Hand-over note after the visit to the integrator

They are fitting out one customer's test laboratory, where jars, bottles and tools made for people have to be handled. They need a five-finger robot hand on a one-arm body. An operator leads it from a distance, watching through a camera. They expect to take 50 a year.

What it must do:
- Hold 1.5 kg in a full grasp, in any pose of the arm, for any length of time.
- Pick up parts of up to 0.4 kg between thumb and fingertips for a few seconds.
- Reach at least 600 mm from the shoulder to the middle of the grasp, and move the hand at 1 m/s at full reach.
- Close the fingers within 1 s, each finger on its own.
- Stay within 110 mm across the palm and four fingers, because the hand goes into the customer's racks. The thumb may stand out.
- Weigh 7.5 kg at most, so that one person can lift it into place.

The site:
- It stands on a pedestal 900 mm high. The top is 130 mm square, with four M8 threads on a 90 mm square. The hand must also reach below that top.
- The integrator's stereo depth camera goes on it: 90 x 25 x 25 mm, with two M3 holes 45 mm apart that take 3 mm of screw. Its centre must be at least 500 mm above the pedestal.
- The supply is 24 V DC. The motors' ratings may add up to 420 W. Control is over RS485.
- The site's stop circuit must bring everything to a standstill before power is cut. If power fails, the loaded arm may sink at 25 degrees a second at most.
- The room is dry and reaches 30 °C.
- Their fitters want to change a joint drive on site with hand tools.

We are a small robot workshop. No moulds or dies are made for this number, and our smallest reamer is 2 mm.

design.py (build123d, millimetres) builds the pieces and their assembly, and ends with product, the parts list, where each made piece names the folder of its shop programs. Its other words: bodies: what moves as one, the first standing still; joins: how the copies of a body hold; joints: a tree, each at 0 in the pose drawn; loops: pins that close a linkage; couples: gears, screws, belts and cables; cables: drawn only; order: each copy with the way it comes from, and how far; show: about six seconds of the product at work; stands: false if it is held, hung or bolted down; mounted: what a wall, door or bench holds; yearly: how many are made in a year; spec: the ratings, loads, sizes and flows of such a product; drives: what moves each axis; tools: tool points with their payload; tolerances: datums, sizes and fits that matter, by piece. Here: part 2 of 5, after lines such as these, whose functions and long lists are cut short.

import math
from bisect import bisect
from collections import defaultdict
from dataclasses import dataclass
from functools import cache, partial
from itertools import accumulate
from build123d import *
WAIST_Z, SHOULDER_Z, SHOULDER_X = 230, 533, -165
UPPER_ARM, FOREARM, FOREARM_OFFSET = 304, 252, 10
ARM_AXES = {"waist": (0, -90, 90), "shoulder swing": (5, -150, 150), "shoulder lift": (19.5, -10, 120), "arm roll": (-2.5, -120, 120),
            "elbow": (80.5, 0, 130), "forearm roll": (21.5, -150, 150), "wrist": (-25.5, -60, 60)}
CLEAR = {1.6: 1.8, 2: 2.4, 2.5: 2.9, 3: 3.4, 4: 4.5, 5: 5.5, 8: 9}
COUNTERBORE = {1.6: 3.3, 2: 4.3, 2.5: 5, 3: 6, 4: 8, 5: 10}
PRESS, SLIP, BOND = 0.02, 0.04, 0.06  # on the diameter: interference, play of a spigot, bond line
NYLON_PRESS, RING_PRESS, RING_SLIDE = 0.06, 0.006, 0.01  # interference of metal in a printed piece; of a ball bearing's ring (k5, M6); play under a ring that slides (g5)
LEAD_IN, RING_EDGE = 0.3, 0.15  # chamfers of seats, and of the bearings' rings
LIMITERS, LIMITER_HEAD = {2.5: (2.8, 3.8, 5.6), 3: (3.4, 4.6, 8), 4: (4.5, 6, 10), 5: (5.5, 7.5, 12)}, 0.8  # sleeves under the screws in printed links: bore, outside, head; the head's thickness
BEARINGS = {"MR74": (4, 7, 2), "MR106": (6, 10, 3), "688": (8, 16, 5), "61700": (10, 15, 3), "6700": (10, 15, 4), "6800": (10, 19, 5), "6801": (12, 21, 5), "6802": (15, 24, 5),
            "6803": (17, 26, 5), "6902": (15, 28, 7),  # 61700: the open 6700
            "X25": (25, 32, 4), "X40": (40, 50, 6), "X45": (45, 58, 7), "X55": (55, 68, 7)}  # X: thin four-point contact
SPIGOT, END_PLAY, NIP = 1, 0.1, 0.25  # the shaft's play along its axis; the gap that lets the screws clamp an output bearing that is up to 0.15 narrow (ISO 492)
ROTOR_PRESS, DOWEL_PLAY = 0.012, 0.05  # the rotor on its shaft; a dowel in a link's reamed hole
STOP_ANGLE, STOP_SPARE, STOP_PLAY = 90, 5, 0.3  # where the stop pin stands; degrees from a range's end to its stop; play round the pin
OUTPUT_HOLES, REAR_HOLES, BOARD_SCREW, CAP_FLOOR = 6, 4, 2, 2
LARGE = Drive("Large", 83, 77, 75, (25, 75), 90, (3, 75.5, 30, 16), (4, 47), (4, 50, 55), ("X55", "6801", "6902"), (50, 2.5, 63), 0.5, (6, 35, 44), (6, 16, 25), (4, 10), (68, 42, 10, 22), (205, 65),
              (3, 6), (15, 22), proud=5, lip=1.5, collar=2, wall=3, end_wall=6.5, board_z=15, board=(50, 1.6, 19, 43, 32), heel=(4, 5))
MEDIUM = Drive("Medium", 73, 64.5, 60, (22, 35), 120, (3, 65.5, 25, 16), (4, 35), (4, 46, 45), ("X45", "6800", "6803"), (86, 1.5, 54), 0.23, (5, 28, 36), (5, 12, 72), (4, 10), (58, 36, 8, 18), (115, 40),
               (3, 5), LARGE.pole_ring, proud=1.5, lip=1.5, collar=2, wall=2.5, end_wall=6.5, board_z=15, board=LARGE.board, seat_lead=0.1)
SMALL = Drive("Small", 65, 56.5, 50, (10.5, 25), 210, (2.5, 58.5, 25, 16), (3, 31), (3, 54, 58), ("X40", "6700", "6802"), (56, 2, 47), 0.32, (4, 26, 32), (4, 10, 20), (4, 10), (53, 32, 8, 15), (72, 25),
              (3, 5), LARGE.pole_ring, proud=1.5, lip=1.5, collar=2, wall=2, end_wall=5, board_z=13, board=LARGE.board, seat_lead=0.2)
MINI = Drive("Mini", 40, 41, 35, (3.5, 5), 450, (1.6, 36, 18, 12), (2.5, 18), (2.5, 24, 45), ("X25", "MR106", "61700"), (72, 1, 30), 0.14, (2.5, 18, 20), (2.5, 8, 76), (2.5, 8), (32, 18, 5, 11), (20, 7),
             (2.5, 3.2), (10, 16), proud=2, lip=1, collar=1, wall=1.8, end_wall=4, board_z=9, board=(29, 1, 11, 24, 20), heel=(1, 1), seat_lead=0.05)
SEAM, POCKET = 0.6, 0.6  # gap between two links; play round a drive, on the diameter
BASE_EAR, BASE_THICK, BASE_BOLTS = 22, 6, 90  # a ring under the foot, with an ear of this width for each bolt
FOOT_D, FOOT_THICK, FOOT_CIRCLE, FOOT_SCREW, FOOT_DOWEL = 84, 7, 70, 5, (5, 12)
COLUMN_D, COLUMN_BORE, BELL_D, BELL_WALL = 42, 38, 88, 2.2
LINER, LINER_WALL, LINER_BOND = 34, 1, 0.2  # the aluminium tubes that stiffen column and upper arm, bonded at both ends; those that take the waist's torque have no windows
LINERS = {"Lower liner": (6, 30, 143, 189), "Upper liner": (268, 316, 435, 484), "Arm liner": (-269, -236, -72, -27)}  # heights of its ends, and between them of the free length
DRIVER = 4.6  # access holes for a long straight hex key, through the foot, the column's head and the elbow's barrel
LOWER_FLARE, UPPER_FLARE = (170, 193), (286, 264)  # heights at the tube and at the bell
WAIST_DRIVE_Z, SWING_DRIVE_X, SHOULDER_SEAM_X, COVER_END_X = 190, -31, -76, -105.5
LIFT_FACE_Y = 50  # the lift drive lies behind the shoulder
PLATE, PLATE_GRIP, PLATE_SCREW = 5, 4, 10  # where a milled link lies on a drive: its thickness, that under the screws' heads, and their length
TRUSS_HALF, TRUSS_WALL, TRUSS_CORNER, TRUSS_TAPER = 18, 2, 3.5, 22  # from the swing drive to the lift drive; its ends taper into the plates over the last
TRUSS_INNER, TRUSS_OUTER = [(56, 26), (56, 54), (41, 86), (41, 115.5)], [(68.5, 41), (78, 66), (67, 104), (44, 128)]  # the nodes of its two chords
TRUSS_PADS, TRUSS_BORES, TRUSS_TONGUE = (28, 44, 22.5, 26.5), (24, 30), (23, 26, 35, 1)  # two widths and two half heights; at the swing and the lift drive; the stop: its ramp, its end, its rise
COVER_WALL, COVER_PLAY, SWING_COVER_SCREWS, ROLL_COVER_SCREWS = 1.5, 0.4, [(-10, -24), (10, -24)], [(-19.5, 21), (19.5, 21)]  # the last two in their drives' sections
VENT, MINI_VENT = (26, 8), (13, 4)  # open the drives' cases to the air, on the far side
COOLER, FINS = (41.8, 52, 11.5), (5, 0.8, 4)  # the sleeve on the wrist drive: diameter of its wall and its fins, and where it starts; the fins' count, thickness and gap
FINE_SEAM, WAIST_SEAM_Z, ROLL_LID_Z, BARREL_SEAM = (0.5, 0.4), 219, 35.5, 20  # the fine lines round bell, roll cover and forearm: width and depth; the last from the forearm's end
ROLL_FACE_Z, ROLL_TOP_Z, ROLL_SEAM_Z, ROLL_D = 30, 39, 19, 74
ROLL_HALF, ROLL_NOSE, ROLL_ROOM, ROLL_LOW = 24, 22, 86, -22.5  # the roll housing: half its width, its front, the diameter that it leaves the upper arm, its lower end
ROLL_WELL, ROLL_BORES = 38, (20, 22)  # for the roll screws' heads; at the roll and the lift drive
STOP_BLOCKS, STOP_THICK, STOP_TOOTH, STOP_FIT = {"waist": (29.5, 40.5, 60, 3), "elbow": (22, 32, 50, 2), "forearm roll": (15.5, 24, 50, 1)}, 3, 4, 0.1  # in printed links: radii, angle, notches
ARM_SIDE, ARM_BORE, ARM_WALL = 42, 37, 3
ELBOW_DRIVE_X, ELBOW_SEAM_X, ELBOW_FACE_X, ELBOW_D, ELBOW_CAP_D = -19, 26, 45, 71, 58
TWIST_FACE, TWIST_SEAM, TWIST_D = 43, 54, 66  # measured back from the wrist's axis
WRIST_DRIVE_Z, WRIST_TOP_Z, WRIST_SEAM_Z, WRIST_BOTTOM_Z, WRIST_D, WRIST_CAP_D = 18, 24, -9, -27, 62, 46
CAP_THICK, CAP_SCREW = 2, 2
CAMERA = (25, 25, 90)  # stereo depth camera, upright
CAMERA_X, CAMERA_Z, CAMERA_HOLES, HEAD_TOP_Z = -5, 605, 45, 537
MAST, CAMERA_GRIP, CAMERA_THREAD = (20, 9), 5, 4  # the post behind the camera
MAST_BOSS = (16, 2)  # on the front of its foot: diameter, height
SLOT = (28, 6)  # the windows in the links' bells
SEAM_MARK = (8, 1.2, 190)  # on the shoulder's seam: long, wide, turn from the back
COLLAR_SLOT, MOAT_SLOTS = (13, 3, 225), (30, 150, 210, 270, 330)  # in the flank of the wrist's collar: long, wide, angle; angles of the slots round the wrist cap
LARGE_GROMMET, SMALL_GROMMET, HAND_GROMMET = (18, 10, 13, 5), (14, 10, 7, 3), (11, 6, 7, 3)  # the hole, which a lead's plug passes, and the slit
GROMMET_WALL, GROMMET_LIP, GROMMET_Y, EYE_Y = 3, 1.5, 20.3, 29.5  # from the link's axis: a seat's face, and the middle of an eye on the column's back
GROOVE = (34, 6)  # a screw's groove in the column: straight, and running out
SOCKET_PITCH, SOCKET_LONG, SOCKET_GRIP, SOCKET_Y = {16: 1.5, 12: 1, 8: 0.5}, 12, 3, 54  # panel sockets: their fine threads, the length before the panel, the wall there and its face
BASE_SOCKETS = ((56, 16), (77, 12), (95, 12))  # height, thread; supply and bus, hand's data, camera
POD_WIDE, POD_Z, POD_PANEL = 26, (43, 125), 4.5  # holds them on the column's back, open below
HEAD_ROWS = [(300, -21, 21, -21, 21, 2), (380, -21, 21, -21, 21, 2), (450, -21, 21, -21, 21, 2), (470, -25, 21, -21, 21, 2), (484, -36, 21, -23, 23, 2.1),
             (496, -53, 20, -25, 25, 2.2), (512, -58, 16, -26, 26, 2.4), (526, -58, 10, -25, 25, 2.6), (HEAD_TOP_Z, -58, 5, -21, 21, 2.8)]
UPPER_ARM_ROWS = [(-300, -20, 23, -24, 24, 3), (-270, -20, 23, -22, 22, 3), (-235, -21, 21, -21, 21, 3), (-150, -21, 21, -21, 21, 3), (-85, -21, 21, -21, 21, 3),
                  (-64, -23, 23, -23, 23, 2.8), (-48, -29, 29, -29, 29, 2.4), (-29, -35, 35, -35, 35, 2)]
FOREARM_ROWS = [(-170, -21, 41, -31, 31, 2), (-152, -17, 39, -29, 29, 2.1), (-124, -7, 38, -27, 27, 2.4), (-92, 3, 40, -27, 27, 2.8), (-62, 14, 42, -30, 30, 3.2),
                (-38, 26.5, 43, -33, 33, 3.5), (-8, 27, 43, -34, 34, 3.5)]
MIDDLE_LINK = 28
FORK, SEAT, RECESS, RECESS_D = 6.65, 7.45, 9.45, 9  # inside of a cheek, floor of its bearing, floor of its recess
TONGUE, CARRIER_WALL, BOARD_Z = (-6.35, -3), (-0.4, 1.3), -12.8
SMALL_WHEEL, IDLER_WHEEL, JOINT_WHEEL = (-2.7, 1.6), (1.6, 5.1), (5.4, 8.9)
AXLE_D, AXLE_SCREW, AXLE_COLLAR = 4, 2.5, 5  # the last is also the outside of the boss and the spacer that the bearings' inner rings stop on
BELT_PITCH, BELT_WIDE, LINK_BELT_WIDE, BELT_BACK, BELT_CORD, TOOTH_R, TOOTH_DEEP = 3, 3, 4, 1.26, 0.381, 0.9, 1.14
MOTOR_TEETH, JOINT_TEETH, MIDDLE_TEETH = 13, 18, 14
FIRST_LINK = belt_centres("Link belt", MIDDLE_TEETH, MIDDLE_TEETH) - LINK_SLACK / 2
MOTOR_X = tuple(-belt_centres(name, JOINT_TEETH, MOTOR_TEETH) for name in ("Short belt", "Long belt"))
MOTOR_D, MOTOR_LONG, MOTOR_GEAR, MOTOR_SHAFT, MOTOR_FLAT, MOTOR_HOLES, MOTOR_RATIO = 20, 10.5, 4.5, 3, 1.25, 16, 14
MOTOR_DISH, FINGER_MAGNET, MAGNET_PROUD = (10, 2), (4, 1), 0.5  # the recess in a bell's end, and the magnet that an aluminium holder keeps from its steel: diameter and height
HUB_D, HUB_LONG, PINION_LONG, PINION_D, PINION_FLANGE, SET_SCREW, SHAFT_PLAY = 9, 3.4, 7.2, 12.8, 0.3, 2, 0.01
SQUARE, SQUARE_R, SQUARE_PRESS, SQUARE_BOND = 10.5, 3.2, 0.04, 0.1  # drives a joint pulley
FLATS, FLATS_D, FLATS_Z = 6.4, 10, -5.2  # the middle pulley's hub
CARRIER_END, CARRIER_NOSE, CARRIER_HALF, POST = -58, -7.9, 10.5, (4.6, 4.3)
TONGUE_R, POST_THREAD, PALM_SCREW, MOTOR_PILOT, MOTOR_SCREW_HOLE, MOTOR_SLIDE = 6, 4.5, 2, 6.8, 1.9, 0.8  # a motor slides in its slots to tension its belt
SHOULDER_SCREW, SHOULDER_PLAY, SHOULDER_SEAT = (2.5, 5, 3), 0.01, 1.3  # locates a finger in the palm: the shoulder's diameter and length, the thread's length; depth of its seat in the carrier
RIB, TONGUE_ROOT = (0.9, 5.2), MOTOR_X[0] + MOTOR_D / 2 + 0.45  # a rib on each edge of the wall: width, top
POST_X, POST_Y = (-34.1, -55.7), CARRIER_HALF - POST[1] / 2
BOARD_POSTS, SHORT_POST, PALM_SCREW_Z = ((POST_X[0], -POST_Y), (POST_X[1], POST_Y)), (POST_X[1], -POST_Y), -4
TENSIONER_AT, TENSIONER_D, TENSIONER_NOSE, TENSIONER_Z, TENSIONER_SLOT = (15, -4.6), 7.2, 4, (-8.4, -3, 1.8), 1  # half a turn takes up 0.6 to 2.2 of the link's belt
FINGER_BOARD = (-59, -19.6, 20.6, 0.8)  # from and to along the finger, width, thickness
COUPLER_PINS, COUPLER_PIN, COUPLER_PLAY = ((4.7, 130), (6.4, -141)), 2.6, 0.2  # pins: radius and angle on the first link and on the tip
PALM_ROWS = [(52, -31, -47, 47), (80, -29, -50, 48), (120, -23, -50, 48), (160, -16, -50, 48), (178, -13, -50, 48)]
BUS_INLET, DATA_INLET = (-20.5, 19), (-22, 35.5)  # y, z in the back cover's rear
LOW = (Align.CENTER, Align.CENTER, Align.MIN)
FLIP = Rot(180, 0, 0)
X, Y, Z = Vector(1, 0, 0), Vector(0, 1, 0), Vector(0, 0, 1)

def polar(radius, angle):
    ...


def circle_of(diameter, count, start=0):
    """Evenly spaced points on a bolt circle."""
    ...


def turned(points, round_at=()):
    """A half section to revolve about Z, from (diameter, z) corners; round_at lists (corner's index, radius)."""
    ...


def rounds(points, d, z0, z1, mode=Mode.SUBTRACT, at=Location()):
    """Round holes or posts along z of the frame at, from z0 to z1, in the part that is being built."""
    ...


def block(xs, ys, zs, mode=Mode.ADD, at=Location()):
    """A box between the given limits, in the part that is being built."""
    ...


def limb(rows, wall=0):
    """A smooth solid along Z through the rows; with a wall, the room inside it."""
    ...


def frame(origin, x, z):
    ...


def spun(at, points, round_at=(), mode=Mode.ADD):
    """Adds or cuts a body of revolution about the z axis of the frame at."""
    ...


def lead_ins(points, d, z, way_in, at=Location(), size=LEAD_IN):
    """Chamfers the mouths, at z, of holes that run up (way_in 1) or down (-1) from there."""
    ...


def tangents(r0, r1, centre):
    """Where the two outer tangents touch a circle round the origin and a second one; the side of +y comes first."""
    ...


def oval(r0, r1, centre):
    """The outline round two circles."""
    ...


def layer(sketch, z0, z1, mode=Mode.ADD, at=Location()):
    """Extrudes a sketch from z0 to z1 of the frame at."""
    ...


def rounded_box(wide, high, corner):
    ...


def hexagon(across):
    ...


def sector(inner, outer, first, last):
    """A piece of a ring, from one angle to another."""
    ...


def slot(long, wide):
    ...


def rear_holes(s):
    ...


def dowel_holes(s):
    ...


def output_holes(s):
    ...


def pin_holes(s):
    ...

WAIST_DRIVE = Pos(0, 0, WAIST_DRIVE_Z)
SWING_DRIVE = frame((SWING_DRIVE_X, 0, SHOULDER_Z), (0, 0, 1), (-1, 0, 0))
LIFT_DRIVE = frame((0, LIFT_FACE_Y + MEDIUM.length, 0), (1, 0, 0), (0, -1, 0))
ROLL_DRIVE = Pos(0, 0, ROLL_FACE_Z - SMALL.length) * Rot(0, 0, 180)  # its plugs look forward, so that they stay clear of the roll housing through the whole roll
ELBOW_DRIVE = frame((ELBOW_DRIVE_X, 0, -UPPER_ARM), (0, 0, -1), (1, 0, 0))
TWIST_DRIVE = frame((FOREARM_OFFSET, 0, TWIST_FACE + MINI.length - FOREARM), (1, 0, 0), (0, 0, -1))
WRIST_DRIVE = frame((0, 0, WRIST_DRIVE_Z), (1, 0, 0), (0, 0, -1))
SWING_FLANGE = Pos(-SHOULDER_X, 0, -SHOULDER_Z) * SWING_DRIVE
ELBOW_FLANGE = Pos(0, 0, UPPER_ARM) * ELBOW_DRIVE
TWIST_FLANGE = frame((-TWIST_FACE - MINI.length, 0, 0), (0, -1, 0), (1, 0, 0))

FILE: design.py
# Where the cables pass a wall or an eye: the frame of the grommet's seat in its link, and its size
GROMMETS = {"lower column": (Pos(0, EYE_Y, POD_Z[1]), LARGE_GROMMET), "column foot": (Pos(0, EYE_Y, 360), LARGE_GROMMET),
            "column head": (Pos(0, EYE_Y, 440), LARGE_GROMMET), "arm head": (frame((0, GROMMET_Y, -100), Z, Y), LARGE_GROMMET),
            "arm side": (frame((GROMMET_Y, 4, -143), Z, X), SMALL_GROMMET), "arm foot": (frame((0, GROMMET_Y, -222), Z, Y), LARGE_GROMMET),
            "forearm": (frame((-1.8, 0, -114.5), (0.4, 0, 1), (-1, 0, 0.4)), SMALL_GROMMET), "hand": (frame((PALM_ROWS[0][0], *BUS_INLET), Y, -X), HAND_GROMMET)}
LINER_WAYS = {"Arm liner": ["arm head", "arm side", "arm foot"]}
LINER_AT = frame((0, 0, 0), Z, Y)  # a liner's own frame in its link

# Screws from a printed link to its drive, each in a sleeve that takes its preload off the nylon: the sleeve's length and the screw's, at the rear and at the flange
LINK_BOLTS = {LARGE: ((6, 12), (6, 12)), MEDIUM: ((6, 12), None), SMALL: ((5, 10), (4, 10)), MINI: ((4, 8), (3, 8))}


def dowel_deep(s):
    """Of the link's holes for a rear cap's dowels, and for a flange's pins."""
    return s.dowel[1] - s.end_wall + 0.5, s.disc_z[0] + s.pins[1] - s.length + 0.5


def rear_seat(s, at, reach, run_out=0, way=0):
    """Reamed holes for a rear cap's four dowels, and seats for its four screws, with room for the heads over reach and for a driver over way."""
    rounds(dowel_holes(s), s.dowel[0] + DOWEL_PLAY, -dowel_deep(s)[0], 1, at=at)
    lead_ins(dowel_holes(s), s.dowel[0], 0, -1, at)
    screw_seats(rear_holes(s), s.rear_screw[0], at * Rot(0, 180, 0), LINK_BOLTS[s][0][0], reach, run_out, way)


def flange_seat(s, at, reach, run_out=0, way=0):
    """The same for a flange's six pins and six screws."""
    rounds(pin_holes(s), s.pins[0] + DOWEL_PLAY, s.length - 1, s.length + dowel_deep(s)[1], at=at)
    lead_ins(pin_holes(s), s.pins[0], s.length, 1, at)
    screw_seats(output_holes(s), s.output_screw[0], at * Pos(0, 0, s.length), LINK_BOLTS[s][1][0], reach, run_out, way)


def screw_seats(points, d, at, grip, reach, run_out, way):
    """From the drive's face at z = 0 of the frame: the sleeve's hole, and the room for its head and the screw's."""
    (_, outside, head), floor = LIMITERS[d], grip - LIMITER_HEAD
    for x, y in points:
        spun(at * Pos(x, y), [(0, -1), (outside - NYLON_PRESS, -1), (outside - NYLON_PRESS, floor), (head + 0.3, floor), (head + 0.3, grip + reach),
                              *([(DRIVER, grip + reach + run_out)] if run_out or way else []), *([(DRIVER, way)] if way else []), (0, way or grip + reach + run_out)], mode=Mode.SUBTRACT)


def plate_seat(s, at, rear=False):
    """A milled link's reamed holes for a drive's pins or dowels, and the counterbored holes for its screws."""
    face, way_in, far = (0, -1, -TRUSS_HALF) if rear else (s.length, 1, s.length + TRUSS_HALF)
    pins, pin, screws, thread = (dowel_holes(s), s.dowel[0], rear_holes(s), s.rear_screw[0]) if rear else (pin_holes(s), s.pins[0], output_holes(s), s.output_screw[0])
    rounds(pins, pin + DOWEL_PLAY, face, far, at=at)
    lead_ins(pins, pin, face, way_in, at)
    rounds(screws, CLEAR[thread], face, far, at=at)
    if s is not SMALL:
        rounds(screws, COUNTERBORE[thread], face + way_in * PLATE_GRIP, far, at=at)


# A joint's drive, the sense in which it turns, and how far the flange is turned on the case when the joint is at 0
STOPS = {"waist": (LARGE, 1, 0), "shoulder swing": (MEDIUM, 1, 0), "arm roll": (SMALL, -1, 0), "elbow": (SMALL, -1, 0), "forearm roll": (MINI, -1, 180)}


def stop_angles(joint):
    """Where the stop pin stands when it meets either stop, seen from the flange."""
    _, sense, zero = STOPS[joint]
    first, last = sorted(STOP_ANGLE - zero - sense * angle for angle in ARM_AXES[joint][1:])
    return first - STOP_SPARE, last + STOP_SPARE


def stop_top(s):
    return s.bearing_z + SPIGOT + NIP + s.stop_pin[1] + STOP_PLAY


def stop_way(joint):
    """The way of a drive's stop pin; its round ends cradle the pin."""
    s, ends = STOPS[joint][0], stop_angles(joint)
    radius, half = s.rim_screw[1] / 2, s.stop_pin[0] / 2 + STOP_PLAY
    with BuildSketch() as outline:
        add(sector(radius - half, radius + half, *ends))
        with Locations(*[polar(radius, angle) for angle in ends]):
            Circle(half)
    return outline.sketch


def stop_groove(joint, at):
    """Cuts that way in the link on the drive's flange."""
    s = STOPS[joint][0]
    layer(stop_way(joint), s.front_z, stop_top(s), Mode.SUBTRACT, at)


def stop_places(joint):
    """The stop blocks' frames in the drive's; a short block has a seat at both ends."""
    s, (first, last), span = STOPS[joint][0], stop_angles(joint), STOP_BLOCKS[joint][2]
    face = Pos(0, 0, s.front_z + 0.5 + (0 if s.sunk else s.rim_screw[0]))
    return [face * Rot(0, 0, last), face * Rot(0, 0, first) * Pos(0, 0, STOP_THICK) * FLIP][:1 + (last - first + span < 360)]


def stop_outline(joint, grow=0):
    """A stop block before its seats are cut; its notches hand the blow to the nylon."""
    s, (inner, outer, span, notches) = STOPS[joint][0], STOP_BLOCKS[joint]
    radius = s.rim_screw[1] / 2
    edge, back = inner if radius - inner > outer - radius else outer, math.degrees((s.stop_pin[0] / 4 - grow) / radius)
    half = math.degrees((STOP_TOOTH / 2 - grow) / edge)
    with BuildSketch() as outline:
        add(sector(inner - grow, outer + grow, back, span - back))
        for k in range(1, notches + 1):
            middle = span * k / (notches + 1)
            add(sector(edge - STOP_TOOTH + grow, edge + STOP_TOOTH - grow, middle - half, middle + half), mode=Mode.SUBTRACT)
    return outline.sketch


def make_stop_block(joint):
    s, span = STOPS[joint][0], STOP_BLOCKS[joint][2]
    with BuildPart() as part:
        layer(stop_outline(joint), 0, STOP_THICK)
        rounds([polar(s.rim_screw[1] / 2, angle) for angle in (0, span)], s.stop_pin[0] + 2 * STOP_FIT, 0, STOP_THICK)
    return part.part


def stop_pockets(joint, at):
    """In a printed link the pin's way ends on blocks of metal."""
    stop_groove(joint, at)
    for place in stop_places(joint):
        layer(stop_outline(joint, STOP_FIT), 0, STOP_THICK, Mode.SUBTRACT, at * place)


def rear_room(s, wide, mouth):
    """The pocket for a drive's rear, as a half section: a pilot for the cap, then wide up to the mouth."""
    pilot, band = s.d + POCKET, s.heel[1] + 4
    return [(0, 0), (pilot - 2 * s.heel[0], 0), (pilot, s.heel[1] - 0.1), *([(pilot, band), (wide, band + 2)] if wide > pilot + 1 else []), (wide, mouth + 1), (0, mouth + 1)]


def flange_room(s, wide, mouth):
    """The pocket for a drive's front: it clears the case and its screws, and centres on the flange."""
    clear, pilot = s.front_z + 0.5, s.output_bearing[0] + 0.3
    rim = [(wide, clear + s.rim_screw[0]), (s.d - 9, clear + s.rim_screw[0]), (s.d - 9, clear)] if not s.sunk else [(wide, clear)]
    return [(0, mouth - 1), (wide, mouth - 1), *rim, (pilot + 2 * LEAD_IN, clear), (pilot, clear + LEAD_IN), (pilot, s.length), (0, s.length)]


def window(at, turn, z, size=SLOT, inner=20):
    """A slot in a bell, toward +y of the frame after the turn."""
    layer(slot(*size), inner, 60, Mode.SUBTRACT, at * Rot(0, 0, turn) * frame((0, 0, z), (1, 0, 0), (0, 1, 0)))


def socket_z(s):
    return s.board_z - s.board[1] - s.socket[2] / 2


def socket_window(s, at, high=8):
    window(at, 0, socket_z(s), (s.board[4] + high / 2, high), s.d / 2 - 8)


def vents(at, turns, z, size=VENT, inner=30):
    """Slots along a bell, each toward +y of the frame after its turn."""
    for turn in turns:
        layer(slot(*size), inner, 60, Mode.SUBTRACT, at * Rot(0, 0, turn) * frame((0, 0, z), Z, Y))


def fine_seam(at, d, z):
    wide, deep = FINE_SEAM
    spun(at, [(d - 2 * deep, z - wide / 2), (d + 1, z - wide / 2), (d + 1, z + wide / 2), (d - 2 * deep, z + wide / 2)], mode=Mode.SUBTRACT)


def grommet_seat(way_in):
    """A wall of even thickness for a grommet, sunk into the link; a plug passes its hole."""
    at, (long, wide, _, _) = GROMMETS[way_in]
    for more, z0, z1, mode in ((7, -GROMMET_WALL, 0, Mode.ADD), (4, 0, 6, Mode.SUBTRACT), (4, -GROMMET_WALL - 4, -GROMMET_WALL, Mode.SUBTRACT), (0, -GROMMET_WALL, 0, Mode.SUBTRACT)):
        layer(slot(long + more, wide + more), z0, z1, mode, at)


def cable_eye(way_in):
    """Holds a grommet behind the column."""
    at, (long, _, _, _) = GROMMETS[way_in]
    block((-long / 2, long / 2), (LINER / 2 - EYE_Y, 0), (-GROMMET_WALL, 0), at=at)
    grommet_seat(way_in)


def make_grommet(long, wide, *slit):
    """Its slit grips the cables side by side; the smaller lip goes through the wall."""
    with BuildPart() as part:
        layer(slot(long, wide), -GROMMET_WALL, 0)
        for z, more in ((-GROMMET_WALL - GROMMET_LIP, 1.8), (0, 3)):
            layer(slot(long + more, wide + more), z, z + GROMMET_LIP)
        layer(slot(*slit), -10, 10, Mode.SUBTRACT)
    return part.part


def nut_seat(thread, at, grip, deep):
    """The hole for a panel socket whose collar lies on that frame, and behind grip the pocket that holds its nut."""
    rounds([(0, 0)], thread + 0.4, -grip, 0, at=at)
    layer(hexagon(thread + 3.3), -grip - deep, -grip, Mode.SUBTRACT, at)


FOOT_SCREWS, FOOT_DOWELS = circle_of(FOOT_CIRCLE, 6), circle_of(FOOT_CIRCLE, 2, 90)


def make_base_plate():
    with BuildPart() as part:
        with BuildSketch() as outline:
            Circle(FOOT_D / 2)
            for turn in (45, -45):
                SlotCenterToCenter(math.hypot(BASE_BOLTS, BASE_BOLTS), BASE_EAR, rotation=turn)
            fillet([v for v in outline.vertices() if math.hypot(v.X, v.Y) < FOOT_D / 2 + 1 and min(abs(v.X), abs(v.Y)) > 1], 12)
        extrude(amount=BASE_THICK)
        with GridLocations(BASE_BOLTS, BASE_BOLTS, 2, 2):
            Hole(CLEAR[8] / 2)
        Hole(COLUMN_D / 2)
        rounds(FOOT_SCREWS, FOOT_SCREW, 0, BASE_THICK)
        rounds(FOOT_DOWELS, FOOT_DOWEL[0] - PRESS, 0, BASE_THICK)
    return part.part


def socket_frame(z):
    return frame((0, SOCKET_Y, z), Z, Y)

def liner_windows(name):
    """Round each grommet's inner lip: frame and outline."""
    return [(LINER_AT.inverse() * at, slot(long + 4, wide + 4)) for at, (long, wide, _, _) in map(GROMMETS.get, LINER_WAYS.get(name, []))]


def make_liner(name):
    low, _, _, high = LINERS[name]
    with BuildPart() as part:
        with BuildSketch(Plane.YZ.offset(low)):
            Circle(LINER / 2)
            Circle(LINER / 2 - LINER_WALL, mode=Mode.SUBTRACT)
        extrude(amount=high - low)
        for at, outline in liner_windows(name):
            layer(outline, -LINER / 2, 0, Mode.SUBTRACT, at)
    return part.part


def liner_bore(name, mouth, relief=0):
    """The seat of a liner that goes in at that height and stops on a shoulder at its far end; between the bonded ends it is relieved."""
    low, free_low, free_high, high = LINERS[name]
    far, way_in = (low, -1) if mouth > high else (high, 1)
    rounds([(0, 0)], LINER + LINER_BOND, mouth, far)
    lead_ins([(0, 0)], LINER + LINER_BOND, mouth, way_in)
    if relief:
        spun(Location(), [(LINER, free_low), (relief, free_low + 4), (relief, free_high - 4), (LINER, free_high)], mode=Mode.SUBTRACT)


def make_lower_column():
    foot, top, bore, inside = BASE_THICK + FOOT_THICK, WAIST_Z - SEAM / 2, LINER - 2 * LINER_WALL, POD_WIDE / 2 - COVER_WALL
    with BuildPart() as part:
        spun(Location(), [(bore, BASE_THICK - 3), (COLUMN_D - 0.3, BASE_THICK - 3), (COLUMN_D - 0.3, BASE_THICK), (FOOT_D, BASE_THICK), (FOOT_D, foot), (COLUMN_D + 16, foot), (COLUMN_D, foot + 14),
                          (COLUMN_D, LOWER_FLARE[0]), (BELL_D, LOWER_FLARE[1]), (BELL_D, top), (bore, top)], [(4, 1.5), (6, 20), (7, 16), (8, 8)])
        with BuildPart():
            layer(rounded_box(POD_WIDE, SOCKET_Y, 2), *POD_Z, at=Pos(0, SOCKET_Y / 2))
            block((-inside, inside), (0, SOCKET_Y - POD_PANEL), (POD_Z[0], POD_Z[1] - GROMMET_WALL), Mode.SUBTRACT)
            rounds([(0, 0)], COLUMN_D - 1, *POD_Z)
        spun(WAIST_DRIVE, rear_room(LARGE, LARGE.d + POCKET, top - WAIST_DRIVE_Z), mode=Mode.SUBTRACT)
        liner_bore("Lower liner", WAIST_DRIVE_Z, COLUMN_BORE)
        rear_seat(LARGE, WAIST_DRIVE, *GROOVE, WAIST_DRIVE_Z)
        window(WAIST_DRIVE, 180, 9)
        socket_window(LARGE, WAIST_DRIVE)
        grommet_seat("lower column")
        for z, thread in BASE_SOCKETS:
            nut_seat(thread, socket_frame(z), SOCKET_GRIP, POD_PANEL - SOCKET_GRIP)
        screw_seats(FOOT_SCREWS, FOOT_SCREW, Pos(0, 0, BASE_THICK), FOOT_THICK, FOOT_THICK, 0, 0)
        rounds(FOOT_DOWELS, FOOT_DOWEL[0] + DOWEL_PLAY, BASE_THICK, foot + 1)
        lead_ins(FOOT_DOWELS, FOOT_DOWEL[0], BASE_THICK, 1)
        fine_seam(Location(), BELL_D, WAIST_SEAM_Z)
    return part.part


MAST_SCREWS = [(CAMERA_X - 2, y) for y in (-6, 6)]
HEAD_SCREWS = [frame((x, y, 528), X, -Y) for x, y in ((-19, -23), (-11, -21.5))]  # the two small screws under the camera


def seam_mark(at):
    """The tick across the shoulder's seam."""
    long, wide, turn = SEAM_MARK
    layer(slot(long, wide), BELL_D / 2 - FINE_SEAM[1], BELL_D, Mode.SUBTRACT, at * Rot(0, 0, turn) * frame((0, 0, SWING_DRIVE_X - SHOULDER_SEAM_X), Z, Y))


def make_upper_column():
    low, neck, mouth = WAIST_Z + SEAM / 2, HEAD_ROWS[0][0], SWING_DRIVE_X - SHOULDER_SEAM_X - SEAM / 2
    with BuildPart() as part:
        spun(Location(), [(0, low), (BELL_D, low), (BELL_D, UPPER_FLARE[1]), (COLUMN_D + 0.2, UPPER_FLARE[0]), (COLUMN_D + 0.2, neck + 1), (0, neck + 1)], [(2, 8), (3, 16)])
        add(limb(HEAD_ROWS))
        spun(SWING_DRIVE, [(0, -12), (50, -12), (BELL_D, 0), (BELL_D, mouth), (0, mouth)], [(1, 4), (2, 8)])
        cable_eye("column foot")
        cable_eye("column head")
        liner_bore("Upper liner", WAIST_DRIVE_Z + LARGE.length, COLUMN_BORE)
        with BuildPart(mode=Mode.SUBTRACT):
            add(limb(HEAD_ROWS[3:-1], ARM_WALL + 2))
            block((-70, SWING_DRIVE_X + LINK_BOLTS[MEDIUM][0][0]), (-30, 30), (0, HEAD_TOP_Z), Mode.SUBTRACT)
        spun(WAIST_DRIVE, flange_room(LARGE, LARGE.d + POCKET, low - WAIST_DRIVE_Z), mode=Mode.SUBTRACT)
        flange_seat(LARGE, WAIST_DRIVE, *GROOVE, CAMERA_Z - WAIST_DRIVE_Z)
        stop_pockets("waist", WAIST_DRIVE)
        window(WAIST_DRIVE, 180, LARGE.length - 2, inner=30)
        spun(SWING_DRIVE, rear_room(MEDIUM, BELL_D - 2 * BELL_WALL - 1, mouth), mode=Mode.SUBTRACT)
        rear_seat(MEDIUM, SWING_DRIVE, 50)
        socket_window(MEDIUM, SWING_DRIVE)
        window(SWING_DRIVE, -168, 5, (36, 5), inner=38)
        vents(SWING_DRIVE, range(-40, 61, 20), 28)
        seam_mark(SWING_DRIVE)
        for place in HEAD_SCREWS:
            side_screw_seat(place)
        rounds(MAST_SCREWS, 4, HEAD_TOP_Z - 7, HEAD_TOP_Z + 1)
    return part.part


def make_camera_mast():
    wide, deep, high = CAMERA
    seat, behind = CAMERA_Z - high / 2 - 0.5, frame((CAMERA_X, deep / 2, CAMERA_Z), X, Y)
    with BuildPart() as part:
        layer(rounded_box(MAST[0], deep + MAST[1], 3), HEAD_TOP_Z, seat, at=Pos(CAMERA_X, MAST[1] / 2))
        layer(rounded_box(*MAST, 3), seat, CAMERA_Z + CAMERA_HOLES / 2 + 7, at=Pos(CAMERA_X, (deep + MAST[1]) / 2))
        rounds([(0, 0)], MAST_BOSS[0], -1, MAST_BOSS[1], Mode.ADD, frame((CAMERA_X, -deep / 2, (HEAD_TOP_Z + seat) / 2), X, -Y))
        rounds(MAST_SCREWS, CLEAR[3], HEAD_TOP_Z, seat)
        rounds(MAST_SCREWS, COUNTERBORE[3], HEAD_TOP_Z + 6, seat)
        rounds(circle_of(CAMERA_HOLES, 2, 90), CLEAR[3], 0, MAST[1], at=behind)
        rounds(circle_of(CAMERA_HOLES, 2, 90), COUNTERBORE[3], CAMERA_GRIP, MAST[1], at=behind)
    return part.part


def make_camera_case():
    wide, deep, high = CAMERA
    with BuildPart() as part:
        layer(slot(high, wide), -deep / 2, deep / 2)
        fillet(part.edges().group_by(Axis.Z)[0], 3)
        layer(slot(high - 5, wide - 5), deep / 2 - 1.5, deep / 2, Mode.SUBTRACT)
        rounds(circle_of(CAMERA_HOLES, 2), 3, -deep / 2, CAMERA_THREAD - deep / 2)
    return part.part


def make_camera_front():
    wide, deep, high = CAMERA
    with BuildPart() as part:
        layer(slot(high - 5, wide - 5), deep / 2 - 1.5, deep / 2)
        for x, d in ((-32, 11), (-16, 9), (18, 11), (33, 8)):
            rounds([(x, 0)], d, deep / 2 - 0.8, deep / 2)
    return part.part


SWING_FACE_X, LIFT_REAR_Y = SWING_DRIVE_X - MEDIUM.length - SHOULDER_X, LIFT_FACE_Y + MEDIUM.length  # the faces that the bracket lies on


def truss_outline():
    """A plate on each drive, and between them the two chords."""
    (ramp, top, end, rise), half, reach = TRUSS_TONGUE, TRUSS_WALL / 2, TRUSS_PADS[1] / 2
    (_, a, b, c), (d, e, f, g) = TRUSS_INNER, TRUSS_OUTER
    hub, rear = SWING_FACE_X - PLATE, LIFT_REAR_Y + PLATE
    corners = [(hub, -end), (SWING_FACE_X + rise, -end), (SWING_FACE_X + rise, -top), (SWING_FACE_X, -ramp), (SWING_FACE_X, d[1]), (e[0] + half, e[1]), (f[0] + half, f[1] + half / 2), (g[0] + half / 2, g[1] + half),
               (TRUSS_TAPER, g[1] + half), (0, rear), (-reach, rear), (-reach, LIFT_REAR_Y), (c[0] - half, LIFT_REAR_Y), (b[0] - half, b[1]), (a[0] - half, a[1]), (a[0] - half, TRUSS_TAPER), (hub, 0)]
    with BuildSketch() as outline:
        Polygon(*corners, align=None)
        for k in (3, 4, 9, 12, 14, 16):
            fillet(outline.vertices().sort_by_distance((*corners[k], 0))[0], TRUSS_CORNER)
    return outline.sketch


def truss_cells():
    """The openings between chords and diagonals."""
    nodes = [node for pair in zip(TRUSS_INNER, TRUSS_OUTER) for node in pair]
    ends = [nodes[-2], nodes[-1], *((TRUSS_TAPER + TRUSS_WALL, y) for _, y in nodes[:-3:-1])]
    cells = []
    for corners in (*zip(nodes, nodes[1:], nodes[2:]), ends):
        with BuildSketch() as cell:
            Polygon(*corners, align=None)
            offset(amount=-TRUSS_WALL / 2, kind=Kind.INTERSECTION)
            fillet(cell.vertices(), TRUSS_CORNER)
        cells.append(cell.sketch)
    return cells


def truss_pads():
    """Where the plates stand above and below the truss: outline and half height."""
    narrow, wide, low, high = TRUSS_PADS
    hub, rear = Pos(SWING_FACE_X - PLATE / 2, 0) * Rot(0, 0, 90), Pos(0, LIFT_REAR_Y + PLATE / 2)
    return [(at * rounded_box(long, PLATE, 0.5), half) for at, long, half in ((rear, narrow, high), (rear, wide, low), (hub, narrow, low))]


def make_shoulder_bracket():
    """From the swing drive's flange round the back of the shoulder to the lift drive, as a milled truss"""
    with BuildPart() as part:
        layer(truss_outline(), -TRUSS_HALF, TRUSS_HALF)
        for cell in truss_cells():
            layer(cell, -TRUSS_HALF, TRUSS_HALF, Mode.SUBTRACT)
        for pad, half in truss_pads():
            layer(pad, -half, half)
        plate_seat(MEDIUM, SWING_FLANGE)
        plate_seat(MEDIUM, LIFT_DRIVE, rear=True)
        rounds([(0, 0)], TRUSS_BORES[0], MEDIUM.length, MEDIUM.length + TRUSS_HALF, at=SWING_FLANGE)
        rounds([(0, 0)], TRUSS_BORES[1], -TRUSS_HALF, 0, at=LIFT_DRIVE)
        rounds(SWING_COVER_SCREWS, 2.5, MEDIUM.front_z, MEDIUM.length + PLATE, at=SWING_FLANGE)
        stop_groove("shoulder swing", SWING_FLANGE)
    return part.part


SWING_COVER_GRIP = 3


def make_shoulder_cover():
    """The bell over the swing drive's front; it centres in the bracket's bore, and is open behind for the truss."""
    mouth, end, seat = SWING_DRIVE_X - SHOULDER_SEAM_X + SEAM / 2, SWING_DRIVE_X - COVER_END_X, MEDIUM.length + PLATE
    inside, floor, pilot, half = BELL_D - 2 * COVER_WALL, end - COVER_WALL, TRUSS_BORES[0] - COVER_PLAY, TRUSS_HALF + COVER_PLAY
    with BuildPart() as part:
        spun(SWING_FLANGE, [(inside, mouth), (BELL_D, mouth), (BELL_D, end), (0, end), (0, floor), (pilot - 3, floor), (pilot - 3, seat - 2), (pilot - 1, seat - 2), (pilot, seat - 1.5), (pilot, floor),
                            (inside, floor)], [(2, 5), (10, 5 - COVER_WALL)])
        rounds(SWING_COVER_SCREWS, 8, seat, floor, Mode.ADD, SWING_FLANGE)
        rounds(SWING_COVER_SCREWS, CLEAR[2.5], seat, end, at=SWING_FLANGE)
        rounds(SWING_COVER_SCREWS, COUNTERBORE[2.5], seat + SWING_COVER_GRIP, end, at=SWING_FLANGE)
        block((-half, half), (6, BELL_D), (mouth, end), Mode.SUBTRACT, SWING_FLANGE)
        seam_mark(SWING_FLANGE * Rot(0, 0, -ARM_AXES["shoulder swing"][0]))
    return part.part


def roll_top():
    with BuildSketch() as top:
        with Locations((0, -ROLL_NOSE)):
            Rectangle(2 * ROLL_HALF, ROLL_NOSE + LIFT_FACE_Y, align=(Align.CENTER, Align.MIN))
        fillet(top.vertices().group_by(Axis.Y)[0], ROLL_NOSE)
    return top.sketch


def roll_back():
    """The plate on the lift drive, hollowed for the upper arm."""
    with BuildSketch() as back:
        Rectangle(2 * ROLL_HALF, LIFT_FACE_Y, align=(Align.CENTER, Align.MIN))
        Circle(ROLL_ROOM / 2, mode=Mode.SUBTRACT)
    return back.sketch


def make_roll_housing():
    """A milled angle that hangs the roll drive by its flange from the lift drive's flange"""
    with BuildPart() as part:
        layer(roll_top(), ROLL_FACE_Z, ROLL_TOP_Z)
        layer(roll_back(), ROLL_LOW, ROLL_FACE_Z)
        rounds([(0, 0)], ROLL_WELL, ROLL_FACE_Z + PLATE_GRIP, ROLL_TOP_Z)
        rounds([(0, 0)], ROLL_BORES[0], ROLL_FACE_Z, ROLL_TOP_Z)
        rounds([(0, 0)], ROLL_BORES[1], MEDIUM.length, MEDIUM.length + TRUSS_HALF, at=LIFT_DRIVE)
        plate_seat(SMALL, ROLL_DRIVE)
        plate_seat(MEDIUM, LIFT_DRIVE)
        stop_groove("arm roll", ROLL_DRIVE)
        rounds(ROLL_COVER_SCREWS, CAP_SCREW, ROLL_TOP_Z - 4.5, ROLL_TOP_Z)
    return part.part


def make_roll_cover():
    """The round head of the upper arm; it centres in the housing's well, and is open behind."""
    low, top, inside, pilot, half = ROLL_SEAM_Z + SEAM / 2, ROLL_TOP_Z + COVER_WALL, ROLL_D - 2 * COVER_WALL - FINE_SEAM[1], ROLL_WELL - COVER_PLAY, ROLL_HALF + COVER_PLAY
    with BuildPart() as part:
        spun(Location(), [(inside, low), (ROLL_D, low), (ROLL_D, top), (0, top), (0, ROLL_TOP_Z), (pilot - 3, ROLL_TOP_Z), (pilot - 3, ROLL_TOP_Z - 1.5), (pilot - 1, ROLL_TOP_Z - 1.5), (pilot, ROLL_TOP_Z - 1),
                          (pilot, ROLL_TOP_Z), (inside, ROLL_TOP_Z)], [(2, 4), (10, 4 - COVER_WALL)])
        block((-half, half), (ROLL_WELL / 2, ROLL_D), (low, ROLL_TOP_Z), Mode.SUBTRACT)
        fine_seam(Location(), ROLL_D, ROLL_LID_Z)
        with Locations(*[(x, y, top) for x, y in ROLL_COVER_SCREWS]):
            CounterSinkHole(CLEAR[CAP_SCREW] / 2, 1.12 * CAP_SCREW, depth=COVER_WALL, counter_sink_angle=90)
    return part.part


def make_upper_arm():
    floor, top, mouth = ROLL_FACE_Z - SMALL.length, ROLL_SEAM_Z - SEAM / 2, ELBOW_SEAM_X - ELBOW_DRIVE_X - SEAM / 2
    with BuildPart() as part:
        add(limb(UPPER_ARM_ROWS))
        spun(Location(), [(0, -44), (ROLL_D - 22, -44), (ROLL_D, -32), (ROLL_D, top), (0, top)], [(2, 10)])
        spun(ELBOW_DRIVE, [(0, -7), (ELBOW_D, -7), (ELBOW_D, mouth), (0, mouth)], [(1, 7)])
        layer(rounded_box(ARM_BORE, ARM_BORE, 14), *LINERS["Arm liner"][1:3], Mode.SUBTRACT)
        rounds([(0, 0)], LINER - 2 * LINER_WALL, -UPPER_ARM, floor)
        liner_bore("Arm liner", floor)
        spun(ROLL_DRIVE, rear_room(SMALL, ROLL_D - 2 * BELL_WALL, top - floor), mode=Mode.SUBTRACT)
        rear_seat(SMALL, ROLL_DRIVE, 32, 6, UPPER_ARM + ELBOW_D)
        socket_window(SMALL, ROLL_DRIVE)
        window(ROLL_DRIVE, 48, -2, (28, 4), inner=32)
        spun(ELBOW_DRIVE, rear_room(SMALL, SMALL.d + POCKET, mouth), mode=Mode.SUBTRACT)
        rear_seat(SMALL, ELBOW_DRIVE, 10)
        socket_window(SMALL, ELBOW_DRIVE)
        layer(slot(170, 6), ARM_SIDE / 2 - 1.4, 30, Mode.SUBTRACT, frame((0, -6, -170), (0, 0, 1), (1, 0, 0)))
        for way_in in ("arm head", "arm side", "arm foot"):
            grommet_seat(way_in)
    return part.part


def cap_screws(d):
    return circle_of(d - 8, 2)


def make_forearm():
    """A blade beside the elbow that grows into the barrel of the forearm's roll drive."""
    hub, face, mouth = ELBOW_SEAM_X - ELBOW_DRIVE_X + SEAM / 2, ELBOW_FACE_X - ELBOW_DRIVE_X, TWIST_FACE + MINI.length - TWIST_SEAM - SEAM / 2
    with BuildPart() as part:
        add(limb(FOREARM_ROWS))
        spun(ELBOW_FLANGE, [(0, hub), (ELBOW_D, hub), (ELBOW_D, face), (0, face)], [(2, 4)])
        spun(TWIST_DRIVE, [(0, -9), (TWIST_D - 14, -9), (TWIST_D, 2), (TWIST_D, mouth), (0, mouth)], [(2, 14)])
        add(limb([(-158, -18, 39, -30, 30, 2.05), *FOREARM_ROWS[2:5]], ARM_WALL + 0.6), mode=Mode.SUBTRACT)
        spun(ELBOW_FLANGE, flange_room(SMALL, SMALL.d + 1.4, hub), mode=Mode.SUBTRACT)
        flange_seat(SMALL, ELBOW_FLANGE, 10)
        stop_pockets("elbow", ELBOW_FLANGE)
        rounds(cap_screws(ELBOW_CAP_D), CAP_SCREW + 1, face - 4.5, face, at=ELBOW_FLANGE)
        spun(TWIST_DRIVE, rear_room(MINI, TWIST_D - 2 * ARM_WALL, mouth), mode=Mode.SUBTRACT)
        grommet_seat("forearm")
        rear_seat(MINI, TWIST_DRIVE, 125)
        layer(slot(16, 10), -20, 12, Mode.SUBTRACT, TWIST_DRIVE * Pos(2, 22.5))  # the way of the cables and their plugs into the barrel
        socket_window(MINI, TWIST_DRIVE, 11)
        fine_seam(TWIST_DRIVE, TWIST_D, mouth - BARREL_SEAM)
        vents(TWIST_DRIVE, range(105, 166, 15), 20, MINI_VENT, MINI.d / 2)
        for z in (-71, -107):  # a rib parts the slot
            layer(slot(33, 12), 31, 50, Mode.SUBTRACT, frame((0, -1, z), Z, X))
    return part.part


def cap_section_of(d):
    return [(0, 0), (d, 0), (d, CAP_THICK - 0.8), (d - 1.6, CAP_THICK), (0, CAP_THICK)]


def make_joint_cap(d):
    """The bright disc over the screws of elbow and wrist."""
    with BuildPart() as part:
        revolve(turned(cap_section_of(d)), Axis.Z)
        with Locations(*[(x, y, CAP_THICK) for x, y in cap_screws(d)]):
            CounterSinkHole(CLEAR[CAP_SCREW] / 2, 1.12 * CAP_SCREW, counter_sink_angle=90)
    return part.part


def cooler_section():
    """From the drive's rear face, without the gaps between the fins."""
    (_, outside, start), (count, thick, gap) = COOLER, FINS
    bore, end = MINI.d + BOND, start + count * (thick + gap) - gap
    return [(bore, start), (outside, start), (outside, end), (bore + 2 * LEAD_IN, end), (bore, end - LEAD_IN)]


def fin_gaps():
    (count, thick, gap), start = FINS, COOLER[2]
    return [(low, low + gap) for low in (start + thick + k * (thick + gap) for k in range(count - 1))]


def make_cooler():
    """Bonded on the wrist drive with heat-conducting epoxy; its fins stand upright when the wrist has most to hold"""
    wall, outside, _ = COOLER
    with BuildPart() as part:
        revolve(turned(cooler_section()), Axis.Z)
        for low, high in fin_gaps():
            spun(Location(), [(wall, low), (outside, low), (outside, high), (wall, high)], mode=Mode.SUBTRACT)
    return part.part


def make_wrist_housing():
    """A collar on the roll drive's flange, and across it the barrel of the wrist drive."""
    mouth, low, axis = TWIST_FACE + MINI.length - TWIST_SEAM + SEAM / 2, WRIST_SEAM_Z + SEAM / 2, TWIST_FACE + MINI.length
    with BuildPart() as part:
        spun(TWIST_FLANGE, [(0, mouth), (TWIST_D, mouth), (TWIST_D, axis - 42), (TWIST_D - 10, axis - 26), (TWIST_D - 26, axis - 14), (0, axis - 14)], [(2, 25), (3, 25)])
        rounds([(0, 0)], WRIST_D + 2 * SEAM, -40, low)
        rounds([(0, 0)], WRIST_D - 3, WRIST_TOP_Z - 2, 40)
        spun(Location(), [(0, low), (WRIST_D, low), (WRIST_D, WRIST_TOP_Z - 1), (WRIST_D - 4, WRIST_TOP_Z - 1), (WRIST_D - 4, WRIST_TOP_Z - 5), (WRIST_CAP_D + 1, WRIST_TOP_Z - 5),
                          (WRIST_CAP_D + 1, WRIST_TOP_Z + 0.6), (0, WRIST_TOP_Z + 0.6)], [(2, 1)])
        spun(Location(), [(WRIST_D - 4, WRIST_TOP_Z - 5), (WRIST_CAP_D + 1, WRIST_TOP_Z - 5), (WRIST_CAP_D + 1, 40), (WRIST_D - 4, 40)], mode=Mode.SUBTRACT)
        spun(WRIST_DRIVE, rear_room(MINI, WRIST_D - 6, WRIST_DRIVE_Z - low), mode=Mode.SUBTRACT)
        rear_seat(MINI, WRIST_DRIVE, 10)
        socket_window(MINI, WRIST_DRIVE)
        vents(WRIST_DRIVE, range(-20, 41, 15), 18.5, MINI_VENT, MINI.d / 2)
        vents(WRIST_DRIVE, [COLLAR_SLOT[2] - 90], 18.5, COLLAR_SLOT[:2], MINI.d / 2)
        for turn in MOAT_SLOTS:
            layer(sector(WRIST_CAP_D / 2 + 1, WRIST_D / 2 - 3.5, turn - 10, turn + 10), -WRIST_DRIVE_Z, MINI.joint_z, Mode.SUBTRACT, WRIST_DRIVE)
        rounds(cap_screws(WRIST_CAP_D), CAP_SCREW + 1, WRIST_TOP_Z - 3.9, 40)
        spun(TWIST_FLANGE, flange_room(MINI, TWIST_D - 2 * ARM_WALL, mouth), mode=Mode.SUBTRACT)
        flange_seat(MINI, TWIST_FLANGE, 80)
        stop_pockets("forearm roll", TWIST_FLANGE)
    return part.part


# ---------------------------------------------------------------- Pieces of the digits' drives, in a knuckle's frame

def pulley_d(teeth):
    return teeth * BELT_PITCH / math.pi - 2 * BELT_CORD


def grooves(teeth):
    return circle_of(pulley_d(teeth) - 2 * (TOOTH_DEEP - TOOTH_R), teeth)


def toothed(teeth):
    """The outline of a GT2 pulley; tumbling rounds its teeth's tips by 0.15"""
    with BuildSketch() as outline:
        Circle(pulley_d(teeth) / 2)
        with Locations(*grooves(teeth)):
            Circle(TOOTH_R, mode=Mode.SUBTRACT)
    return outline.sketch


def drive_square(more=SQUARE_PRESS):
    """What drives a joint pulley: pressed in or, with play, bonded."""
    return rounded_box(SQUARE + more, SQUARE + more, SQUARE_R + more / 2)

def make_motor_pulley():
    """Two flanges keep the belt in its plane; the grooves run on through the outer one."""
    rim, low, high = pulley_d(MOTOR_TEETH), HUB_LONG + PINION_FLANGE, PINION_LONG - PINION_FLANGE
    with BuildPart() as part:
        revolve(turned([(0, 0), (HUB_D, 0), (HUB_D, HUB_LONG), (PINION_D, HUB_LONG), (PINION_D, low), (rim, low), (rim, high), (PINION_D, high), (PINION_D, PINION_LONG), (0, PINION_LONG)]), Axis.Z)
        rounds(grooves(MOTOR_TEETH), 2 * TOOTH_R, low, PINION_LONG)
        Hole((MOTOR_SHAFT + SHAFT_PLAY) / 2)
        rounds([(0, 0)], SET_SCREW, 0, HUB_D, at=frame((0, 0, HUB_LONG / 2), (0, 0, 1), (1, 0, 0)))
    return part.part


def make_joint_pulley():
    with BuildPart() as part:
        layer(toothed(JOINT_TEETH), *JOINT_WHEEL)
        layer(rounded_box(SQUARE, SQUARE, SQUARE_R), *JOINT_WHEEL, Mode.SUBTRACT)
    return part.part


def make_idler_pulley():
    """Turns freely on the knuckle's axle, and hands the second motor's turn on to the middle joint. Its bearings are pressed flush, with a spacer between their inner rings."""
    bore = BEARINGS["MR74"][1] - PRESS / 2
    with BuildPart() as part:
        layer(toothed(MIDDLE_TEETH), *SMALL_WHEEL)
        layer(toothed(JOINT_TEETH), *IDLER_WHEEL)
        Hole(bore / 2)
        lead_ins([(0, 0)], bore, SMALL_WHEEL[0], 1)
        lead_ins([(0, 0)], bore, IDLER_WHEEL[1], -1)
    return part.part


SPACER_Z = (SMALL_WHEEL[0] + BEARINGS["MR74"][2], IDLER_WHEEL[1] - BEARINGS["MR74"][2])


def make_idler_spacer():
    with BuildPart() as part:
        rounds([(0, 0)], AXLE_COLLAR, *SPACER_Z, Mode.ADD)
        rounds([(0, 0)], AXLE_D + 0.1, *SPACER_Z)
    return part.part


def pulley_hub():
    with BuildSketch() as hub:
        Circle(FLATS_D / 2)
        Rectangle(FLATS_D + 1, FLATS, mode=Mode.INTERSECT)
    return hub.sketch


def make_middle_pulley():
    with BuildPart() as part:
        layer(pulley_hub(), FLATS_Z, SMALL_WHEEL[0])
        layer(toothed(MIDDLE_TEETH), *SMALL_WHEEL)
        Hole((AXLE_D - PRESS) / 2)
    return part.part


def belt_teeth(a, b):
    """The teeth of a free run from a to b, on its left."""
    along = (b - a).normalized()
    with Locations(*[a + along * (2 + k) * BELT_PITCH + along.rotate(Axis.Z, 90) * (TOOTH_DEEP - TOOTH_R) for k in range(round((b - a).length / BELT_PITCH) - 3)]):
        Circle(TOOTH_R - 0.05)


def make_belt(centres):
    """Round a joint's pulley at the origin and a motor's on +x; its teeth are drawn on the free runs."""
    r0, r1 = pulley_d(JOINT_TEETH) / 2, pulley_d(MOTOR_TEETH) / 2
    upper, lower = tangents(r0, r1, (centres, 0))
    with BuildPart() as part:
        with BuildSketch():
            add(oval(r0 + BELT_BACK, r1 + BELT_BACK, (centres, 0)))
            add(oval(r0, r1, (centres, 0)), mode=Mode.SUBTRACT)
            belt_teeth(*upper[::-1])
            belt_teeth(*lower)
        extrude(amount=BELT_WIDE / 2, both=True)
    return part.part


TENSIONER_THROW = (TENSIONER_D - TENSIONER_NOSE) / 2 - 0.05
TENSIONER_SET = Pos(*TENSIONER_AT) * Rot(0, 0, 100)  # as a belt of the nominal length sets it


def link_runs(out):
    """The link belt's three free runs, anticlockwise, that far out from the pulleys' rims."""
    r, far, nose = pulley_d(MIDDLE_TEETH) / 2 + out, Vector(FIRST_LINK, 0), (TENSIONER_SET * Pos(0, -TENSIONER_THROW)).position
    bend = out - BELT_BACK - TENSIONER_NOSE / 2
    return [tangents(r, bend, (nose.X, nose.Y))[1], [far + p for p in tangents(r, bend, (nose.X - FIRST_LINK, nose.Y))[0][::-1]], (far + r * Y, r * Y)]


def make_link_belt():
    """Its back run, which is slack in a grasp, lies over the tensioner's nose."""
    with BuildPart() as part:
        with BuildSketch():
            for out, mode in ((BELT_BACK, Mode.ADD), (0, Mode.SUBTRACT)):
                runs = link_runs(out)
                with BuildLine():
                    for (a, b), (c, _) in zip(runs, runs[1:] + runs[:1]):
                        Line(a, b)
                        TangentArc(b, c, tangent=b - a)
                make_face(mode=mode)
            for run in runs:
                belt_teeth(*run)
        extrude(amount=LINK_BELT_WIDE / 2, both=True)
    return part.part


AXLE_THREAD = 5.5


def axle_section():
    d = AXLE_D + RING_PRESS
    return [(0, -RECESS), (d - 0.4, -RECESS), (d, 0.2 - RECESS), (d, -SEAT), (AXLE_COLLAR, -SEAT), (AXLE_COLLAR, TONGUE[0]), (d, TONGUE[0]), (d, RECESS - 0.2), (d - 0.4, RECESS), (0, RECESS)]


def make_axle():
    """It is pressed home against its collar, and the lower cheek's bearing against the collar's other side."""
    with BuildPart() as part:
        revolve(turned(axle_section()), Axis.Z)
        for side in (-1, 1):
            rounds([(0, 0)], AXLE_SCREW, side * RECESS, side * (RECESS - AXLE_THREAD))
    return part.part


def motor_screws(x=0):
    return [(x, side * MOTOR_HOLES / 2) for side in (-1, 1)]


def make_motor_case():
    """Planetary gear and stator of a finger motor; its face is at z = 0."""
    dish, deep = MOTOR_DISH
    with BuildPart() as part:
        revolve(turned([(2.1, deep + 1 - MOTOR_LONG), (dish + 2, deep + 1 - MOTOR_LONG), (dish + 2, 1.5 - MOTOR_LONG), (16, 1.5 - MOTOR_LONG), (16, -MOTOR_GEAR), (MOTOR_D, -MOTOR_GEAR), (MOTOR_D, 0), (6, 0), (6, 1),
                        (MOTOR_SHAFT + 0.1, 1), (MOTOR_SHAFT + 0.1, -3.6), (2.1, -3.6)]), Axis.Z)
        rounds(motor_screws(), 1.6, -3.5, 0)
    return part.part


def make_motor_bell():
    dish, floor = MOTOR_DISH[0], MOTOR_DISH[1] - MOTOR_LONG
    with BuildPart() as part:
        revolve(turned([(0, floor), (dish, floor), (dish, -MOTOR_LONG), (MOTOR_D - 0.4, -MOTOR_LONG), (MOTOR_D - 0.4, -MOTOR_GEAR - 0.3), (16.5, -MOTOR_GEAR - 0.3), (16.5, 1.2 - MOTOR_LONG),
                        (dish + 1.4, 1.2 - MOTOR_LONG), (dish + 1.4, floor + 0.7), (2, floor + 0.7), (2, -3.7), (0, -3.7)]), Axis.Z)
    return part.part


def holder_section():
    """Its face lies flush with the bell's end, at z = 0."""
    outside, seat, deep = MOTOR_DISH[0] - BOND, FINGER_MAGNET[0] + 0.05, FINGER_MAGNET[1] - MAGNET_PROUD
    return [(0, deep), (seat, deep), (seat, 0), (outside, 0), (outside, MOTOR_DISH[1]), (0, MOTOR_DISH[1])]


def make_magnet_holder():
    with BuildPart() as part:
        revolve(turned(holder_section()), Axis.Z)
    return part.part


def make_motor_output():
    with BuildPart() as part:
        rounds([(0, 0)], MOTOR_SHAFT, -3.5, JOINT_WHEEL[1] - CARRIER_WALL[0], Mode.ADD)
        block((MOTOR_FLAT, 2), (-2, 2), (2, 10), Mode.SUBTRACT)
    return part.part


def make_magnet(d, high):
    with BuildPart() as part:
        Cylinder(d / 2, high, align=LOW)
        chamfer(part.edges().filter_by(GeomType.CIRCLE), 0.1)
    return part.part


def carrier_wall():
    return Pos((CARRIER_NOSE + CARRIER_END) / 2, 0) * rounded_box(CARRIER_NOSE - CARRIER_END, 2 * CARRIER_HALF, 1)


def carrier_tongue():
    """The tongue on its root, whose face stops the knuckle."""
    with BuildSketch() as tongue:
        Circle(TONGUE_R)
        Rectangle(-TONGUE_ROOT, 2 * TONGUE_R, align=(Align.MAX, Align.CENTER))
        with Locations(((TONGUE_ROOT + CARRIER_NOSE) / 2, 0)):
            RectangleRounded(CARRIER_NOSE - TONGUE_ROOT, 2 * CARRIER_HALF, 1)
        fillet([v for v in tongue.vertices() if abs(v.X - CARRIER_NOSE) + abs(abs(v.Y) - TONGUE_R) < 0.01], 1.6)
    return tongue.sketch


def carrier_post(x, y):
    return Pos(x, y) * rounded_box(*POST, 1)


def carrier_screw_frames(grip):
    """Where the heads of a carrier's two screws lie, behind a wall of that thickness."""
    return [frame((x, -CARRIER_HALF - grip, PALM_SCREW_Z), X, -Y) for x in POST_X]


def motor_slots():
    with BuildSketch() as slots:
        with Locations(*[place for x in MOTOR_X for place in motor_screws(x)]):
            SlotCenterToCenter(MOTOR_SLIDE, MOTOR_SCREW_HOLE)
    return slots.sketch


def make_carrier():
    """A channel that holds a digit's two motors, its board and, in its tongue, the knuckle's axle."""
    with BuildPart() as part:
        layer(carrier_wall(), CARRIER_WALL[0], RIB[1])
        block((CARRIER_END, CARRIER_NOSE), (RIB[0] - CARRIER_HALF, CARRIER_HALF - RIB[0]), (CARRIER_WALL[1], RIB[1]), Mode.SUBTRACT)
        layer(carrier_tongue(), TONGUE[0], CARRIER_WALL[0])
        block((CARRIER_NOSE, 7), (-11, 11), (TONGUE[1], 2), Mode.SUBTRACT)
        for place in BOARD_POSTS:
            layer(carrier_post(*place), BOARD_Z, CARRIER_WALL[0])
        layer(carrier_post(*SHORT_POST), TONGUE[0], CARRIER_WALL[0])
        rounds([(0, 0)], AXLE_COLLAR, TONGUE[1], SMALL_WHEEL[0], Mode.ADD)
        rounds([(0, 0)], AXLE_D - PRESS, TONGUE[0], SMALL_WHEEL[0])
        lead_ins([(0, 0)], AXLE_D - LEAD_IN, TONGUE[0], 1)
        rounds([(x, 0) for x in MOTOR_X], MOTOR_PILOT, *CARRIER_WALL)
        layer(motor_slots(), *CARRIER_WALL, Mode.SUBTRACT)
        rounds(BOARD_POSTS, BOARD_SCREW, BOARD_Z, BOARD_Z + POST_THREAD)
        for place in carrier_screw_frames(0):
            rounds([(0, 0)], PALM_SCREW, -POST[1], 0, at=place)
            rounds([(0, 0)], SHOULDER_SCREW[0], -SHOULDER_SEAT, 0, at=place)
    return part.part


def make_tensioner():
    """An eccentric whose polished nose bears on the back of the link's belt; a screwdriver turns it through the link's side."""
    low, shoulder, top = TENSIONER_Z
    with BuildPart() as part:
        revolve(turned([(0, low), (TENSIONER_D - 2 * LEAD_IN, low), (TENSIONER_D, low + LEAD_IN), (TENSIONER_D, shoulder), (0, shoulder)]), Axis.Z)
        rounds([(0, -TENSIONER_THROW)], TENSIONER_NOSE, shoulder, top, Mode.ADD)
        block((-TENSIONER_SLOT / 2, TENSIONER_SLOT / 2), (-TENSIONER_D, TENSIONER_D), (low, low + TENSIONER_SLOT), Mode.SUBTRACT)
    return part.part


def make_finger_board():
    x0, x1, wide, thick = FINGER_BOARD
    with BuildPart() as part:
        layer(rounded_box(x1 - x0, wide, 1), 0, thick, at=Pos((x0 + x1) / 2, 0))
        rounds(BOARD_POSTS, 2.2, 0, thick)
    return part.part


def coupler_ends(bend, end):
    """The two pins of the crossed link, in the middle link's frame."""
    (a, first), (b, second) = COUPLER_PINS
    return Vector(polar(a, first - bend)), Vector(MIDDLE_LINK, 0) + Vector(polar(b, second + end))


COUPLER_LONG = (coupler_ends(0, 0)[1] - coupler_ends(0, 0)[0]).length


def end_angle(bend):
    """How far the crossed link bends the fingertip: about two thirds of the middle joint."""
    b, second = COUPLER_PINS[1]
    reach = coupler_ends(bend, 0)[0] - Vector(MIDDLE_LINK, 0)
    return (math.degrees(math.atan2(reach.Y, reach.X) + math.acos((reach.length ** 2 + b * b - COUPLER_LONG ** 2) / (2 * b * reach.length))) - second + 180) % 360 - 180
